Hobbyists who drill, carve and file small things need a mini bench vise that lies on the bench or bolts to the table of a small drill press. The work may be a flat strip, or something round or uneven such as a nut, bead, fruit stone or polished watch case. One hand holds the work while the other tightens the vise, without a tool. It must stay tight under drilling vibration, and round work must not be scratched. It is used indoors among chips, dust and a little cutting oil.

The maker produces small hand tools in metal and plastic. Assembly is by hand with ordinary drivers and keys, and there is no grinding shop.

| Need | Target or limit |
|---|---|
| Yearly volume | 50,000 |
| Opening for flat work | 0 to at least 50 mm |
| Jaw faces | at least 50 mm wide, 12 mm deep |
| Round or uneven work | 10 to 50 mm across |
| Grip on flat work | at least 1,000 N |
| Grip on round work | at least 450 N |
| Overload | no lasting damage from a strong hand, whatever is held |
| Overall size, shut | 140 x 70 x 55 mm |
| Mass | 350 g |
| Drill-press table | M6 cap screws with 12 mm washers, in two rows 40 mm apart; spacing along a row 25 to 40 mm; heads below the surface that the moving jaw passes over |
| Life | 10,000 clampings |
| Factory cost | 5 euros |

**Design reasoning**

**What one hand can do to it**

I take 2 N m as an ordinary twist on a small knob and 3 N m as a strong one. The vise needs 1,000 N from the first and must survive the second. Work held above the jaws is the hardest case for the slide, because the force then has the longest lever to tip the moving jaw.

**Screw or cam**

A cam is quick, but it must hold by friction. With a 15 mm radius and a 6 degree rise, half a turn gives π x 15 x tan 6° = 5 mm. An opening of 50 mm would need ten coarse settings, each wanting the hand that holds the work.

A screw covers the whole range. I choose M10 x 1.5, which can be rolled on the screw and cut in the body with a standard tap. Its lead angle is 3 degrees, against a friction angle of at least 7, so a steady load cannot back it off; drilling vibration is still to be tested. The price is 34 turns from shut to fully open.

With friction of 0.2, each newton of grip costs 4.51 x tan(3° + 13°) = 1.29 N mm in the thread and about 0.07 at the tip. So 2 N m gives 2,000 / 1.36 = 1,470 N, and 3 N m gives 2,200 N. Fresh grease could raise the latter to about 3,200 N, which the vise must survive too.

**Holding a bead and a watch case**

V-grooves in the jaws are the obvious answer. A 50 mm round in a 90 degree V touches it 17.7 mm from the apex plane, so the groove would use up a jaw 18 mm long. Making both jaws 10 mm longer would take the shut length from 125 to 145 mm, over the limit.

Instead, four pegs stand on the jaws, and each jaw has four M5 holes, 8 and 18 mm either side of the middle. In neighbouring holes the pegs close on a round of 2 x (√(7² + 5²) - 4.4) = 8.4 mm. In the outer holes with the jaws open they take 65 mm.

Each peg is a polypropylene sleeve, 9.8 mm across, on a bought M5 x 30 countersunk screw. The plastic guards the work and the steel takes the bending. Chips caught in the plastic could still scratch, which must be tried on a polished case. A waist 14 mm above the jaw keeps round work from riding up. At 8 mm, a 35 mm ball held in the inner holes would rest on the jaws' edges: it is 31 mm wide at the jaw tops, where the jaws stand 27 mm apart. At 14 mm even a 50 mm ball clears them, being 41.4 mm wide where they stand 42.6 mm apart.

The height costs strength. At 450 N on two pegs a side, pushed squarely, each screw's root sees 225 x 14 / 6.4 = 492 MPa, against a yield of 640; at 8 mm it would see 280. A 10 mm bead wedges pegs in neighbouring holes a little and brings 581.

**A light body with its own slide**

The two castings weigh roughly 190 g in aluminium. Iron is 2.6 times as dense and would alone bring them to about 500 g. At 50,000 a year the dies pay, so both are die cast in A380.

A dovetail slide would need both flanks machined along the bed. A plain slot leaves the die without an undercut. The moving jaw rides on two flat ways, with a tongue in a 19 mm slot and a plate below to hold it down. The ways stay as cast and painted; only the gripping faces are milled. This saves cost and needs no grinding, but it accepts 0.2 mm of play on each side of the tongue and 0.35 mm of lift, before paint. Chips can drop through the open slot; whether dust and oil clog the slide is to be tested.

The base is 106 x 60 mm, hollow below, with 3 mm walls. The bed is 18 mm high, which leaves 0.95 mm under the keeper's screw heads. The slot ends at the screw boss in R2 corners, and two deep ribs tie the boss to the rear bolt pads, since the boss's foot carries the whole thrust.

Four recesses take the table bolts. Their ledge is 8.5 mm below the ways; an M6 head and washer need 7.6 mm. The 9 mm of adjustment in each slot covers spacings from 24 to 42 mm.

**Keeping the jaw down**

On the pegs the grip acts 23 mm above the screw axis. The pegs themselves limit it: at their nominal strength of 800 MPa, two of them fold at 2 x 800 x 10.8 / 14 = 1,230 N. Up to 50 mm of opening, the jaw tips about its rear edge and lifts the keeper's nose, 19 mm away, with 1,230 x 23 / 19 = 1,490 N. The keeper is a 4 mm plate of S355, blanked from strip. Across its two screw holes it sees 1,490 x 7 / 42.7 = 244 MPa, below its yield of 355. A full 2,200 N on the pegs would bring 437 and bend it, so stronger pegs would need a stronger keeper.

Past 50 mm the jaw overhangs the end of the ways. At 55 mm the lever would be only 14 mm and the plate would see 331 MPa; the stop ring on the screw ends the travel by 51 mm, where the lever is 18 mm and the plate sees 258.

**Pushing and pulling through one tip**

The screw's tip turns in a blind bore in the jaw. A crown of 20 mm radius keeps the thrust near the axis: lift play tilts the jaw about 1 degree and side play skews it 1.6, which together move the contact only 0.68 mm. The 5 mm neck then sees 112 + 122 = 234 MPa at 2,200 N, and 340 at 3,200; the wire's yield must be shown to exceed this, or the neck thickened. A flat tip would bear on its edge, 3.3 mm out, and bring the 234 to about 700.

A hard spring-steel disc, 1.5 mm thick, lies between the tip and the aluminium, which the turning steel would otherwise wear over 10,000 clampings. It spreads 2,200 N to a mean of 46 MPa on the floor of the bore.

To open the jaw, the 3.5 mm dog of an M5 set screw stands in a groove in the tip. It has 0.5 mm of play in the pulling direction and 1 mm in the other, so it carries no clamping force.

If the jaw stopped against the boss, a hand's full torque would pull on this dog and would be likely to dent the groove wall. So a steel stop ring, 14 mm across and 3.5 mm thick, stands on the screw's thread 0.5 mm behind the jaw and meets the boss first. With the play of the dog, this leaves 50.4 mm of the 55 mm opening. The boss's face leans 3 degrees, so the ring's lower edge touches first and beds in slightly; the face must be milled square to prevent this.

Thread locker holds the ring. At 3 N m it presses on the boss with 3,000 / (1.29 + 0.2 x 7) = 1,115 N, and the boss drags on it with 1,115 x 0.2 x 7 = 1,560 N mm. The friction of its own loaded thread takes 1,115 x 4.51 x tan(13° - 3°) = 890 of this. The locker bears the other 670, which is 2 MPa on 2.7 mm of full thread.

**Making the screw and knob as one unit**

The screw is cold headed from C10C wire, thread rolled, turned at the tip and zinc plated. The polyamide knob is moulded over its 12 mm hexagon, which saves a fastener and an assembly step. Six lobes on a 34.5 mm circle give the fingers a hold. An 11 mm collar gives the mould a plain surface to seal on.

The sleeves are moulded between two halves that open sideways, as the waist demands. The stop ring is turned from free-cutting bar and tapped. All the small screws are bought to standard sizes.

**Putting it together**

1. Set the jaw on the greased ways and push the disc into its bore.
2. Hold the stop ring behind the jaw, with thread locker in its thread. Run the screw, clean and with its knob, through the boss and the ring until it meets the disc.
3. Turn the ring against the jaw, then back it off a third of a turn.
4. From below, run in the set screw with thread locker until it touches the neck, then back it off half a turn.
5. Fit the keeper, which covers the set screw, and its two M4 screws.
6. Stand the sleeves on the jaws and screw them down.

**Check against the brief**

| Target | Verdict |
|---|---|
| Opening | Met as drawn: 0 to 50.4 mm; the tolerances of base, jaw and ring must together stay within 0.4 mm |
| Jaw faces | Met: over 56 mm wide and 14 mm deep |
| Round work, 10 to 50 mm | Met: discs and rings from 8.4 to 65 mm, and balls up to 50 mm with the pegs in the inner or neighbouring holes; uneven work that bears on one peg of a jaw bends it for good from about 290 N |
| Flat grip, 1,000 N | Met near the middle, 1,470 N from 2 N m; missed at the very end of the jaws, where about 900 N is my estimate of the limit without packing |
| Round grip, 450 N | Met by the screws with the pegs close together, though small or thin work is likely to dent the sleeves; set wide on small work they wedge, and at this grip the screws bend for good on rounds under about 16 mm in the inner holes or 48 mm in the outer ones |
| Overload | Missed: pegs pushed squarely bend for good from about 585 N, or 0.8 N m, wedged or single ones sooner; flat work near the middle is to be tested |
| Size, shut | Met in plan: 125 x 60 mm; 54.8 mm high as drawn, but 54.95 with the largest screw heads, so the sleeves must be shortened to leave room for tolerances |
| Mass | Met: 300 g |
| Table bolts | Met: heads 0.9 mm below the ways |
| Life | To be tested, once fatigue at the peg screws' thread roots is worked out |
| Cost | Not costed; as-cast ways, the moulded-on knob and standard screws serve it; parts, dies and assembly must still be priced |

This model has several weak spots. Nothing limits the hand's torque, so the pegs rely on a light touch: 450 N takes 0.6 N m plus the slide's friction, and they can bend from 0.8, or from 0.4 where one peg of a jaw takes it all. The stop ring relies on its thread locker, which grease on the thread would weaken, so it needs an oil-tolerant grade. The first hard clamping may bed in the foot of the boss slightly, and is likely to flatten a small spot on the screw's soft crown; the foot needs more metal and the crown hardening, both still to be worked out for 3,200 N. The slide's play lets the jaw skew a little, and single castings will vary.

**Bending pegs and the jaws' ends**

Two larger changes are still missing from the model below. Each answers a missed target, so both hold up its release:

- The knob needs a clutch that slips just above 2 N m. Pegs, their sleeves and holes, and the keeper must be sized for the force it passes, greased, wedged or on one peg; this adds parts and cost.
- The tongue must grow until 2 N m gives 1,000 N at the jaws' ends, which lengthens the base.

design.py (build123d, millimetres) builds the pieces and their assembly, and ends with product, the parts list, where each made piece names the folder of its shop programs. Its other words: bodies: what moves as one, the first standing still; joins: how the copies of a body hold; joints: a tree, each at 0 in the pose drawn; stops: copies that meet at the end of a range; loops: pins that close a linkage; order: each copy with the way it comes from, and how far; show: about six seconds of the product at work; yearly: how many are made in a year; spec: the ratings, loads, sizes and flows of such a product.

FILE: design.py
"""Mini bench vise: a star knob and lead screw drive a sliding jaw; four movable pegs hold round work."""
from math import cos, radians, sqrt, tan

from build123d import *


# Die castings
DRAFT, CORE_DRAFT = 2, 3
SLOPE, CORE_SLOPE = tan(radians(DRAFT)), tan(radians(CORE_DRAFT))
EDGE_R = 0.8
WALL, RIB, CORE_R, DEEP_CORE_R = 3, 2.5, 1.5, 2
TAPPED_WALL = 7.5  # under the pegs
FACE_STOCK = 0.3  # milled off the gripping faces together with their draft

# Base: x runs from the fixed jaw's end to the boss
BASE_L, BASE_W, BASE_R = 106, 60, 3
BED_Z, DECK_Z, TOP_Z = 18, 16, 33
FACE_X, STEP_X, STEP_RUN = 18.5, 86.5, 1.5
BEVEL = 4
BOSS_X, BOSS_R, BOSS_LEAN, AXIS_Z = 91.5, 10, 5, 24
GUIDE_W, GUIDE_END_R = 19, 2  # the slot ends in wide corners, where the boss's foot carries the screw's thrust
GUIDE_X, RUNNER_Z = 19.4, 7.5
RECESS_X, RECESS_PITCH_X, RECESS_PITCH_Y = 52.5, 33, 40
RECESS_L, RECESS_W, RECESS_R, LEDGE_Z = 24, 15, 0.5, 9.5
STAY_X = RECESS_X + RECESS_PITCH_X / 2  # two ribs of full depth tie the boss to the rear bolt pads
BOLT_SLOT_W = 7  # ISO 4762 M6 table bolts on ISO 7089 washers; kept narrow to give the washer a seat

# Stop ring, on the lead screw's thread behind the jaw: its lowest point meets the leaning face of the boss
RING_D, RING_T, RING_GAP = 14, 3.5, 0.5
STOP_X = BOSS_X - (RING_D / 2 + BED_Z - AXIS_Z) * CORE_SLOPE

# Sliding jaw: its origin is the foot of its gripping face
JAW_L, GAP = 18, 0.5
JAW_W, JAW_H = 58, TOP_Z - BED_Z
OPENING = STOP_X - RING_T - RING_GAP - FACE_X - JAW_L
SIDE_PLAY, LIFT_PLAY = 0.2, 0.35  # before paint
TONGUE_L, TONGUE_W, TONGUE_H = 16.8, GUIDE_W - 2 * SIDE_PLAY, BED_Z - RUNNER_Z + LIFT_PLAY
TONGUE_X = JAW_L - TONGUE_L / 2
SPINE_W, POCKET_X, POCKET_L = 25, 3.5, 11
RELIEF_L, RELIEF_H = 1.1, 0.4  # clears any step that the mill leaves at the fixed jaw's foot
BORE_D, BORE_FLOOR, BORE_Z = 8, 5, AXIS_Z - BED_Z

# Keeper plate: its origin lies between its two screws, which stand side by side at the front of the tongue
KEEPER_L, KEEPER_W, KEEPER_T, KEEPER_R = 19, 25, 4, 2
KEEPER_AT, KEEPER_NOSE, KEEPER_PITCH, KEEPER_HOLE = 6, 7, 9.4, 4.5
CHANNEL_W = KEEPER_W + 3  # the keeper's way between the bolt pads
CAP_D, CAP_PITCH, CAP_L, CAP_KEY = 4, 0.7, 10, 2.5  # ISO 7380 M4 x 10
CAP_HEAD_D, CAP_HEAD_H, CAP_RIM = 7.6, 2.2, 0.3
CAP_TAP_DEPTH, CAP_DRILL_DEPTH = 7.5, 9.5

# Thrust disc on the floor of the tip bore; retaining screw, reached through a cored well in the tongue
DISC_D, DISC_T = BORE_D - 0.2, 1.5
SET_D, SET_PITCH, SET_L, SET_KEY, DOG_D, DOG_L = 5, 0.8, 10, 2.5, 3.5, 2.5  # ISO 4028 M5 x 10
SET_AT, WELL_D, WELL_H = 12, 7, 4

# Pegs
PEG_SETBACK, PEG_YS = 7, (18, 8, -8, -18)
PEG_D, PEG_PITCH, PEG_L, PEG_HEAD_D, PEG_RIM = 5, 0.8, 30, 9, 0.5  # ISO 7046-2 M5 x 30, head 8.9 to 9.3
CROSS_L, CROSS_W, CROSS_DEPTH, CROSS_SLOPE, CROSS_TAPER = 4.8, 0.9, 2.8, 63.5, 15  # ISO 4757 H2
PEG_TAP_DEPTH, PEG_DRILL_DEPTH = 10.5, 13  # the sliding jaw's inner holes are blind
SLEEVE_D, SLEEVE_H, SLEEVE_R = 9.8, 21, 0.5  # two sleeves can stand in neighbouring holes
WAIST_D, WAIST_H, WAIST_Z = 8.8, 7, 14  # a 50 mm ball clears the jaws
SLEEVE_BORE, SLEEVE_SEAT, SLEEVE_DRAFT = 5.2, 8.4, 0.6

# Lead screw, measured from its tip
SCREW_D, PITCH, THREAD_END = 10, 1.5, 81  # ISO 261 M10, rolled
TIP_AT = BORE_FLOOR + DISC_T
TIP_D, TIP_L, TIP_CHAMFER = BORE_D - 0.6, JAW_L - TIP_AT, 0.4
CROWN_R, CROWN_D = 20, TIP_D - 2 * TIP_CHAMFER  # keeps the thrust on the axis when the jaw tips
CROWN_H = CROWN_R - sqrt(CROWN_R ** 2 - CROWN_D ** 2 / 4)
THREAD_LEAD = (SCREW_D - TIP_D) / 2
GROOVE_D, GROOVE_W, END_PLAY = 5, 5, 0.5
GROOVE_AT = SET_AT - TIP_AT - END_PLAY + (GROOVE_W - DOG_D) / 2
SHANK_D, HEAD_AT, HEAD_AF, HEAD_H = 9, 90, 12, 7
COLLAR_D, COLLAR_AT = 11, THREAD_END + 1.5 * PITCH  # the knob's mould seals on its face and rim

# Star knob, measured from the face of its hub
HUB_AT = THREAD_END + 2 * PITCH
NOSE_D, NOSE_L, HUB_D, HUB_ROOT_D, HUB_L, HUB_R = 15, 1.5, 17, 18, 6.5, 0.4
KNOB_D, KNOB_H, KNOB_DRAFT, LOBES, LOBE_R = 34.5, 16, 1, 6, 1.5
FLUTE_R, FLUTE_DEPTH = 9, 2.5
DISH_D = 26.5
DISH_FLOOR = KNOB_H - WALL

# Loads: the rated grip of the faces and of the pegs; a hand's full torque and the grip that it gives
RATED_N, PEGS_N = 1000, 450  # the pegs are for light work: nothing keeps a hand from overloading them
HAND_NM, HAND_N = 3, 2200

RECESSES = [Pos(RECESS_X, 0) * p for p in GridLocations(RECESS_PITCH_X, RECESS_PITCH_Y, 2, 2)]


def drafted(outline, height, end_r=0, angle=CORE_DRAFT):
    """A level outline extruded up, or down if height is negative, narrowing toward its rounded end."""
    way = Vector(0, 0, height).normalized()
    with BuildPart() as solid:
        extrude(outline, abs(height), dir=way)
        draft(solid.faces() - solid.faces().filter_by(Axis.Z), Plane(outline.center(), z_dir=way), angle)
        if end_r:
            fillet(solid.edges().group_by(Axis((0, 0, 0), way))[-1], end_r)
    return solid.part


def guide_outline(length, width):
    """The plan of the guide slot, and of the tongue that runs up to its end."""
    with BuildSketch(mode=Mode.PRIVATE) as outline:
        Rectangle(length, width)
        fillet(outline.vertices().group_by(Axis.X)[0], EDGE_R)
        fillet(outline.vertices().group_by(Axis.X)[-1], GUIDE_END_R)
    return outline.face()


def base_hollow():
    """The room under the base: open below the runners, cells between ribs above them"""
    level = RUNNER_Z - 2 * EDGE_R
    rim = WALL + level * CORE_SLOPE
    with BuildPart() as hollow:
        with BuildSketch(mode=Mode.PRIVATE) as plan:
            with Locations((BASE_L / 2, 0)):
                Rectangle(BASE_L - 2 * WALL, BASE_W - 2 * WALL)
            with Locations(RECESSES):
                SlotOverall(RECESS_L, RECESS_W, mode=Mode.SUBTRACT)
            with Locations((STAY_X, 0)):
                Rectangle(BASE_L, CHANNEL_W + 2 * RIB, align=(Align.MIN, Align.CENTER), mode=Mode.SUBTRACT)
            with Locations((BASE_L / 2, 0)):
                Rectangle(BASE_L - 2 * WALL, CHANNEL_W)
            fillet(plan.vertices(), CORE_R)
        add([drafted(cell, RUNNER_Z, EDGE_R) for cell in plan.sketch.faces()])
        # Under the fixed jaw, with a rib between each pair of peg holes
        with BuildSketch(Plane.XY.offset(level), mode=Mode.PRIVATE) as plan:
            with Locations((rim, 0)):
                Rectangle(FACE_X - WALL - rim, BASE_W - 2 * rim, align=(Align.MIN, Align.CENTER))
            with GridLocations(0, PEG_YS[0] + PEG_YS[1], 1, 2):
                Rectangle(BASE_L, RIB, mode=Mode.SUBTRACT)
            fillet(plan.vertices(), DEEP_CORE_R)
        add([drafted(cell, TOP_Z - TAPPED_WALL - level, EDGE_R) for cell in plan.sketch.faces()])
        # Under the ways, the rear deck and the boss
        with BuildSketch(Plane.XY.offset(level), mode=Mode.PRIVATE) as plan:
            with Locations((FACE_X, 0)):
                Rectangle(BASE_L - rim - FACE_X, BASE_W - 2 * rim, align=(Align.MIN, Align.CENTER))
            Rectangle(2 * BASE_L, GUIDE_W + 2 * WALL, mode=Mode.SUBTRACT)
            with Locations(RECESSES):
                SlotOverall(RECESS_L + 2 * RIB, RECESS_W + 2 * RIB, mode=Mode.SUBTRACT)
            with Locations((STAY_X, 0)):
                Rectangle(BASE_L, CHANNEL_W + 2 * (RIB + level * CORE_SLOPE), align=(Align.MIN, Align.CENTER),
                          mode=Mode.SUBTRACT)
            with Locations((BOSS_X + WALL, 0)):
                Rectangle(BASE_L - rim - BOSS_X - WALL, GUIDE_W - 2 * WALL, align=(Align.MIN, Align.CENTER))
            fillet(plan.vertices(), CORE_R)
        for cell in plan.sketch.faces():
            add(drafted(cell, (BED_Z if cell.center().X < STEP_X else DECK_Z) - WALL - level, EDGE_R))
        # The bolt slots are cored from below, so that they are narrowest at the ledge
        with BuildSketch(mode=Mode.PRIVATE) as slots, Locations(RECESSES):
            SlotCenterToCenter(RECESS_L - RECESS_W, BOLT_SLOT_W + 2 * LEDGE_Z * CORE_SLOPE)
        add([drafted(slot, LEDGE_Z) for slot in slots.sketch.faces()])
    return hollow.part


def base_casting():
    """Bed, fixed jaw and round-topped screw boss as one casting, before machining."""
    with BuildPart() as boss:
        with BuildSketch(Plane.YZ):
            with BuildLine():
                crown = CenterArc((0, AXIS_Z), BOSS_R, BOSS_LEAN, 180 - 2 * BOSS_LEAN)
                foot = BOSS_R / cos(radians(BOSS_LEAN)) + AXIS_Z * tan(radians(BOSS_LEAN))
                Polyline(crown @ 1, (-foot, 0), (foot, 0), crown @ 0)
            make_face()
        extrude(amount=BASE_L)
        with BuildSketch(Plane.XZ):
            front = BOSS_X - BED_Z * CORE_SLOPE
            with Locations((front, 0)):
                Trapezoid(BASE_L - front, 2 * AXIS_Z, 90 - CORE_DRAFT, 90 - DRAFT, align=Align.MIN)
        extrude(amount=BASE_W, both=True, mode=Mode.INTERSECT)
        ends = boss.faces().sort_by(Axis.X)
        fillet([e for f in (ends[0], ends[-1]) for e in f.edges().sort_by(Axis.Z)[1:]], EDGE_R)
    with BuildPart() as base:
        with BuildSketch(), Locations((BASE_L / 2, 0)):
            RectangleRounded(BASE_L, BASE_W, BASE_R)
        extrude(amount=TOP_Z, taper=DRAFT)
        # Bevel of the fixed jaw; ways and rear deck
        with BuildSketch(Plane.XZ):
            bevel, face = BEVEL + TOP_Z * SLOPE, FACE_X + FACE_STOCK
            Polygon((0, TOP_Z - bevel), (bevel, TOP_Z), (0, TOP_Z), align=None)
            Polygon((face, TOP_Z), (face + JAW_H * SLOPE, BED_Z), (STEP_X, BED_Z), (STEP_X + STEP_RUN, DECK_Z),
                    (BASE_L, DECK_Z), (BASE_L, TOP_Z), align=None)
        extrude(amount=BASE_W, both=True, mode=Mode.SUBTRACT)
        fillet([e for e in base.edges() if e.bounding_box().min.Z > RUNNER_Z and not e.is_interior], EDGE_R)
        add(boss.part)
        fillet(base.edges(Select.NEW).filter_by(Axis.X).filter_by_position(Axis.Z, RUNNER_Z, BED_Z), EDGE_R)
        add(base_hollow(), mode=Mode.SUBTRACT)
        # Guide slot
        guide = guide_outline(BOSS_X - GUIDE_X, GUIDE_W)
        add(Pos((GUIDE_X + BOSS_X) / 2, 0, BED_Z) * drafted(guide, RUNNER_Z - BED_Z), mode=Mode.SUBTRACT)
        fillet(base.edges(Select.LAST).filter_by(Axis.X).group_by(Axis.Z)[-1], RECESS_R)
        # Recesses for the bolt heads
        with BuildSketch(Plane.XY.offset(BED_Z), mode=Mode.PRIVATE) as slots, Locations(RECESSES):
            SlotOverall(RECESS_L, RECESS_W)
        add([drafted(slot, LEDGE_Z - BED_Z, RECESS_R) for slot in slots.sketch.faces()], mode=Mode.SUBTRACT)
        fillet(base.edges(Select.LAST).group_by(Axis.Z)[-1], RECESS_R)
    return base.part


def make_base():
    with BuildPart() as base:
        add(base_casting())
        with Locations((FACE_X, 0, BED_Z)):  # milled gripping face
            Box(JAW_L, BASE_W, JAW_H, align=(Align.MIN, Align.CENTER, Align.MIN), mode=Mode.SUBTRACT)
        with Locations([(FACE_X - PEG_SETBACK, y, TOP_Z) for y in PEG_YS]):
            Hole(PEG_D / 2, TAPPED_WALL + EDGE_R)
        with Locations(Plane.YZ.offset(BASE_L)), Locations((0, AXIS_Z)):  # the lead screw's nut
            Hole(SCREW_D / 2, BASE_L - BOSS_X)
    return base.part


def jaw_hollow():
    """A pocket on each side of the tongue, the well in its end, and the relief under the face"""
    with BuildSketch(Plane.XY.offset(-TONGUE_H)) as well, Locations((SET_AT, 0)):
        Circle(WELL_D / 2)
    with BuildSketch() as plan:
        with Locations((POCKET_X + POCKET_L / 2, 0)):
            Rectangle(POCKET_L, JAW_W - 2 * WALL)
            Rectangle(POCKET_L, SPINE_W, mode=Mode.SUBTRACT)
        fillet(plan.vertices(), DEEP_CORE_R)
    with BuildPart() as relief:
        with BuildSketch(Plane.XZ):
            Trapezoid(2 * RELIEF_L, RELIEF_H, 45, align=(Align.CENTER, Align.MIN))
        extrude(amount=BASE_W / 2, both=True)
    pockets = [drafted(cell, JAW_H - TAPPED_WALL, EDGE_R) for cell in plan.sketch.faces()]
    return pockets + [drafted(well.sketch.face(), WELL_H, EDGE_R), relief.part]


def jaw_casting():
    """Bevelled block and guide tongue, before machining."""
    with BuildPart() as jaw:
        with BuildSketch(), Locations((JAW_L, 0)):
            Rectangle(JAW_L + FACE_STOCK + JAW_H * SLOPE, JAW_W, align=(Align.MAX, Align.CENTER))
        extrude(amount=JAW_H, taper=DRAFT)
        chamfer(jaw.edges().group_by(Axis.Z)[-1].sort_by(Axis.X)[-1], BEVEL)
        fillet(jaw.edges() - jaw.edges().group_by(Axis.Z)[0], EDGE_R)
        # Tongue
        add(Pos(TONGUE_X, 0) * drafted(guide_outline(TONGUE_L, TONGUE_W), -TONGUE_H))
        add(jaw_hollow(), mode=Mode.SUBTRACT)
    return jaw.part


def make_sliding_jaw():
    with BuildPart() as jaw:
        add(jaw_casting())
        split(bisect_by=Plane.YZ)  # milled gripping face
        with Locations([(PEG_SETBACK, y, JAW_H) for y in PEG_YS]):
            Hole(PEG_D / 2, PEG_TAP_DEPTH)
            Hole((PEG_D - PEG_PITCH) / 2, PEG_DRILL_DEPTH)
        # Flat-bottomed tip bore; tapped holes for the retaining screw and the keeper screws
        with Locations(Plane.YZ.offset(JAW_L)), Locations((0, BORE_Z)):
            Hole(BORE_D / 2, JAW_L - BORE_FLOOR)
        with Locations(Plane((0, 0, -TONGUE_H), x_dir=(1, 0, 0), z_dir=(0, 0, -1))):
            with Locations((SET_AT, 0)):
                Hole(SET_D / 2, TONGUE_H + BORE_Z)
            with Locations((KEEPER_AT, 0)), GridLocations(0, KEEPER_PITCH, 1, 2):
                Hole(CAP_D / 2, CAP_TAP_DEPTH)
                Hole((CAP_D - CAP_PITCH) / 2, CAP_DRILL_DEPTH)
    return jaw.part


def make_lead_screw():
    with BuildPart() as screw:
        with BuildSketch(Plane.XZ):
            tip, crest, shank, collar = TIP_D / 2, SCREW_D / 2, SHANK_D / 2, COLLAR_D / 2
            with BuildLine():
                crown = TangentArc((0, 0), (CROWN_D / 2, CROWN_H), tangent=(1, 0))
                Polyline(crown @ 1, (tip, CROWN_H + TIP_CHAMFER), (tip, TIP_L), (crest, TIP_L + THREAD_LEAD),
                         (crest, THREAD_END), (shank, THREAD_END), (shank, COLLAR_AT), (collar, COLLAR_AT),
                         (collar, HEAD_AT), (0, HEAD_AT), crown @ 0)
            make_face()
            with Locations((tip, GROOVE_AT)):
                Rectangle(TIP_D - GROOVE_D, GROOVE_W, mode=Mode.SUBTRACT)
        revolve()
        # The hexagon head keys the knob
        with BuildSketch(Plane.XY.offset(HEAD_AT)):
            RegularPolygon(HEAD_AF / 2, 6, major_radius=False)
        extrude(amount=HEAD_H)
    return screw.part


def make_knob():
    with BuildPart() as knob:
        with BuildSketch(Plane.XY.offset(KNOB_H), mode=Mode.PRIVATE) as star:
            Circle(KNOB_D / 2)
            with PolarLocations(KNOB_D / 2 + FLUTE_R - FLUTE_DEPTH, LOBES, 180 / LOBES):
                Circle(FLUTE_R, mode=Mode.SUBTRACT)
            fillet(star.vertices(), LOBE_R)
        add(drafted(star.sketch.face(), HUB_L - KNOB_H, EDGE_R, KNOB_DRAFT))
        # Dish round the hub
        with BuildSketch(Plane.XY.offset(HUB_L), mode=Mode.PRIVATE) as dish:
            Circle(DISH_D / 2)
        add(drafted(dish.sketch.face(), DISH_FLOOR - HUB_L, EDGE_R), mode=Mode.SUBTRACT)
        # Stepped hub
        with BuildSketch(Plane.XZ) as hub:
            Polygon((0, 0), (NOSE_D / 2, 0), (NOSE_D / 2 + NOSE_L * SLOPE, NOSE_L), (HUB_D / 2, NOSE_L),
                    (HUB_ROOT_D / 2, DISH_FLOOR), (0, DISH_FLOOR), align=None)
            fillet(hub.vertices().sort_by(Axis.X)[2:-1], HUB_R)
        revolve()
        fillet(knob.edges(Select.LAST).sort_by(Axis.Z)[-1], EDGE_R)
        add(Pos(0, 0, -HUB_AT) * make_lead_screw(), mode=Mode.SUBTRACT)
    return knob.part


def make_peg_sleeve():
    with BuildPart() as sleeve:
        with BuildSketch(Plane.XZ) as half:
            with BuildLine():
                r, bore, seat = SLEEVE_D / 2, SLEEVE_BORE / 2, SLEEVE_SEAT / 2
                throat = bore + SLEEVE_H * tan(radians(SLEEVE_DRAFT))
                waist = ThreePointArc((r, WAIST_Z - WAIST_H / 2), (WAIST_D / 2, WAIST_Z), (r, WAIST_Z + WAIST_H / 2))
                Polyline(waist @ 1, (r, SLEEVE_H), (seat, SLEEVE_H), (throat, SLEEVE_H - seat + throat),
                         (bore, 0), (r, 0), waist @ 0)
            make_face()
            outer = half.vertices().group_by(Axis.X)[-1].sort_by(Axis.Y)
            fillet([outer[0], outer[-1]], SLEEVE_R)
        revolve()
    return sleeve.part


def make_keeper_plate():
    with BuildPart() as keeper:
        with BuildSketch():
            with Locations((KEEPER_L / 2 - KEEPER_NOSE, 0)):
                RectangleRounded(KEEPER_L, KEEPER_W, KEEPER_R)
            with GridLocations(0, KEEPER_PITCH, 1, 2):
                Circle(KEEPER_HOLE / 2, mode=Mode.SUBTRACT)
        extrude(amount=KEEPER_T)
    return keeper.part


def make_thrust_disc():
    """Hard steel for the screw's tip to turn on"""
    with BuildPart() as disc:
        Cylinder(DISC_D / 2, DISC_T, align=(Align.CENTER, Align.CENTER, Align.MIN))
    return disc.part


def make_stop_ring():
    """Meets the boss before the jaw does, to spare the groove in the lead screw"""
    with BuildPart() as ring:
        with BuildSketch():
            Circle(RING_D / 2)
            Circle(SCREW_D / 2, mode=Mode.SUBTRACT)
        extrude(amount=RING_T)
    return ring.part


def make_peg_screw():
    with BuildPart() as screw:
        with BuildSketch(Plane.XZ):
            r, head = PEG_D / 2, PEG_HEAD_D / 2
            Polygon((0, 0), (0, -PEG_L), (r, -PEG_L), (r, r - head - PEG_RIM), (head, -PEG_RIM), (head, 0), align=None)
        revolve()
        chamfer(screw.edges().sort_by(Axis.Z)[0], PEG_PITCH / 2)
        with BuildSketch(Plane.XZ, Plane.YZ):
            Trapezoid(CROSS_L, CROSS_DEPTH, CROSS_SLOPE, rotation=180, align=(Align.CENTER, Align.MIN))
        extrude(amount=CROSS_W / 2, both=True, mode=Mode.SUBTRACT)
        with BuildSketch():
            RegularPolygon(CROSS_L / 3, 4)
        extrude(amount=-CROSS_DEPTH, taper=CROSS_TAPER, mode=Mode.SUBTRACT)
    return screw.part


def make_keeper_screw():
    with BuildPart() as screw:
        with BuildSketch(Plane.XZ):
            with BuildLine():
                r, head = CAP_D / 2, CAP_HEAD_D / 2
                dome = RadiusArc((r, CAP_HEAD_H), (head, CAP_RIM), CAP_D)
                Polyline(dome @ 1, (head, 0), (r, 0), (r, -CAP_L), (0, -CAP_L), (0, CAP_HEAD_H), dome @ 0)
            make_face()
        revolve()
        with BuildSketch(Plane.XY.offset(CAP_HEAD_H)):
            RegularPolygon(CAP_KEY / 2, 6, major_radius=False)
        extrude(amount=-CAP_HEAD_H / 2, mode=Mode.SUBTRACT)
    return screw.part


def make_retaining_screw():
    """Its dog point stands in the groove of the lead screw and pulls the jaw open"""
    with BuildPart() as screw:
        Cylinder(SET_D / 2, SET_L - DOG_L, align=(Align.CENTER, Align.CENTER, Align.MAX))
        chamfer(screw.edges().filter_by(GeomType.CIRCLE), SET_PITCH / 2)
        Cylinder(DOG_D / 2, SET_L, align=(Align.CENTER, Align.CENTER, Align.MAX))
        with BuildSketch():
            RegularPolygon(SET_KEY / 2, 6, major_radius=False)
        extrude(amount=-SET_KEY, mode=Mode.SUBTRACT)
    return screw.part


# Places in the vise
JAW_X = FACE_X + GAP
TIP_X, KEEPER_X = JAW_X + TIP_AT, JAW_X + KEEPER_AT

SET_X, SET_Z = JAW_X + SET_AT, AXIS_Z - GROOVE_D / 2 - SET_PITCH / 2 - SET_L  # half a turn back from the neck
PEG_Z = TOP_Z + SLEEVE_H + (PEG_HEAD_D - SLEEVE_SEAT) / 2 + PEG_RIM
TONGUE_Z = BED_Z - TONGUE_H
KEEPER_Z = TONGUE_Z - KEEPER_T
PEGS = [(x, y) for x in (FACE_X - PEG_SETBACK, JAW_X + PEG_SETBACK) for y in PEG_YS[::2]]
SHUT, OPEN = -GAP / PITCH * 360, (OPENING - GAP) / PITCH * 360

if __name__ == "__main__":
    spindle = Location((TIP_X, 0, AXIS_Z), (0, 90, 0))
    sleeve, peg_screw, keeper_screw = make_peg_sleeve(), make_peg_screw(), make_keeper_screw()
    assembly = Compound(children=[
        Location((0, 0, 0)) * make_base(),  # Base-1
        Location((JAW_X, 0, BED_Z)) * make_sliding_jaw(),  # Sliding jaw-1
        spindle * make_lead_screw(),  # Lead screw-1
        spindle * Location((0, 0, HUB_AT)) * make_knob(),  # Knob-1
        spindle * Location((0, 0, TIP_L + RING_GAP)) * make_stop_ring(),  # Stop ring-1
        Location((JAW_X + BORE_FLOOR, 0, AXIS_Z), (0, 90, 0)) * make_thrust_disc(),  # Thrust disc-1
        Location((SET_X, 0, SET_Z), (180, 0, 0)) * make_retaining_screw(),  # Retaining screw-1
        Location((KEEPER_X, 0, KEEPER_Z)) * make_keeper_plate(),  # Keeper plate-1
        *[Location((KEEPER_X, s * KEEPER_PITCH / 2, KEEPER_Z), (180, 0, 0)) * keeper_screw for s in (-1, 1)],  # Keeper screw
        *[Location((x, y, TOP_Z)) * sleeve for x, y in PEGS],  # Peg sleeve
        *[Location((x, y, PEG_Z)) * peg_screw for x, y in PEGS],  # Peg screw
    ])


def thread(male, d, pitch, start, end):
    return {"male": male, "d": d, "pitch": pitch, "from": start, "to": end}


product = {
    "name": "Mini bench vise",
    "yearly": 50000,

    "pieces": {
        "Base": {"folder": "base", "material": "aluminium A380", "finish": "black paint",
                 "threads": [thread(False, SCREW_D, PITCH, [BOSS_X, 0, AXIS_Z], [BASE_L, 0, AXIS_Z])]},
        "Sliding jaw": {"folder": "sliding_jaw", "material": "aluminium A380", "finish": "black paint"},
        "Lead screw": {"folder": "lead_screw", "material": "cold-heading steel C10C", "finish": "zinc steel",
                       "threads": [thread(True, SCREW_D, PITCH, [0, 0, TIP_L], [0, 0, THREAD_END])]},
        "Knob": {"folder": "knob", "material": "PA6", "finish": "black plastic"},
        "Stop ring": {"folder": "stop_ring", "material": "free-cutting steel 11SMn30", "finish": "zinc steel",
                      "threads": [thread(False, SCREW_D, PITCH, [0, 0, 0], [0, 0, RING_T])]},
        "Peg sleeve": {"folder": "peg_sleeve", "material": "PP", "finish": "#ffa010 plastic"},
        "Keeper plate": {"folder": "keeper_plate", "material": "structural steel S355", "finish": "zinc steel"},
        "Thrust disc": {"folder": "thrust_disc", "material": "spring steel", "finish": "blackened steel"},
        "Peg screw": {"bought": "ISO 7046-2 countersunk cross-recess screw M5x30, class 8.8, yellow zinc",
                      "material": "steel", "finish": "#dcd5ac zinc steel",
                      "threads": [thread(True, PEG_D, PEG_PITCH, [0, 0, (PEG_D - PEG_HEAD_D) / 2 - PEG_RIM], [0, 0, -PEG_L])]},
        "Keeper screw": {"bought": "ISO7380 M4x10"},
        "Retaining screw": {"bought": "ISO 4028 dog-point set screw M5x10", "material": "steel", "finish": "blackened steel",
                            "threads": [thread(True, SET_D, SET_PITCH, [0, 0, 0], [0, 0, DOG_L - SET_L])]},
    },
    "bodies": {
        "frame": ["Base-1", "Peg sleeve-1", "Peg sleeve-2", "Peg screw-1", "Peg screw-2"],
        "jaw": ["Sliding jaw-1", "Thrust disc-1", "Retaining screw-1", "Keeper plate-1", "Keeper screw-1",
                "Keeper screw-2", "Peg sleeve-3", "Peg sleeve-4", "Peg screw-3", "Peg screw-4"],
        "spindle": ["Lead screw-1", "Knob-1", "Stop ring-1"],
    },
    "joins": [["Knob-1", "Lead screw-1", "overmould"],
              ["Stop ring-1", "Lead screw-1", "glue"],  # thread locker
              ["Retaining screw-1", "Sliding jaw-1", "glue"]],  # thread locker: the dog must stay clear of the neck
    "joints": [
        {"name": "knob", "type": "screw", "on": "frame", "moves": "spindle", "at": [BOSS_X, 0, AXIS_Z], "axis": [1, 0, 0],
         "pitch": PITCH, "range": [SHUT, OPEN]},
        {"name": "jaw", "type": "slide", "on": "frame", "moves": "jaw", "at": [JAW_X + TONGUE_X, 0, BED_Z],
         "axis": [1, 0, 0], "range": [-GAP, OPENING - GAP]},
    ],
    "loops": [{"between": ["jaw", "spindle"], "at": [SET_X, 0, AXIS_Z], "axis": [1, 0, 0]}],
    "stops": [{"joint": "jaw", "at": -GAP, "between": ["Sliding jaw-1", "Base-1"]},
              {"joint": "knob", "at": OPEN, "between": ["Stop ring-1", "Base-1"]}],
    "order": [
        {"put": ["Base-1"]},
        {"put": ["Sliding jaw-1"], "from": [0, 0, 1], "travel": 30},
        {"put": ["Thrust disc-1"], "from": [1, 0, 0], "travel": 20},  # with a dab of grease
        # The knob is moulded onto the screw, not pushed on, and the two are then screwed through the boss
        {"group": "spindle", "steps": [{"put": ["Lead screw-1"]}, {"put": ["Knob-1"], "from": [1, 0, 0], "travel": 25}]},
        {"put": ["Stop ring-1"], "from": [0, 0, 1], "travel": 30},  # held behind the jaw while the screw runs through it
        {"put": ["@spindle"], "from": [1, 0, 0], "travel": 90},
        {"put": ["Retaining screw-1"], "from": [0, 0, -1], "travel": 25},
        {"put": ["Keeper plate-1"], "from": [0, 0, -1], "travel": 15},
        {"put": ["Keeper screw-1", "Keeper screw-2"], "from": [0, 0, -1], "travel": 20},
        {"put": [f"Peg sleeve-{n}" for n in (1, 2, 3, 4)], "from": [0, 0, 1], "travel": 20},
        {"put": [f"Peg screw-{n}" for n in (1, 2, 3, 4)], "from": [0, 0, 1], "travel": 35},
    ],
    "spec": {
        "size": [TIP_X + HUB_AT + KNOB_H, BASE_W, PEG_Z],
        "grams": 300,
        "work": [{"drive": "knob", "by": "hand", "out": "jaw", "travel": OPENING, "newtons": RATED_N}],
        "loads": [{"joint": "knob", "newton_metres": HAND_NM},
                  {"on": "Base-1", "newtons": HAND_N, "way": [-1, 0, 0], "at": [FACE_X, 0, BED_Z + JAW_H / 2]},
                  {"on": "Sliding jaw-1", "newtons": HAND_N, "way": [1, 0, 0], "at": [JAW_X, 0, TOP_Z - EDGE_R]},
                  {"on": "Peg screw-2", "newtons": PEGS_N / 2, "way": [-1, 0, 0], "at": [*PEGS[1], TOP_Z + WAIST_Z]},
                  {"on": "Peg screw-4", "newtons": PEGS_N / 2, "way": [1, 0, 0], "at": [*PEGS[3], TOP_Z + WAIST_Z]}],
    },
    "show": [{"move": {"knob": 7200}, "seconds": 3}, {"move": {"knob": 0}, "seconds": 3}],
}
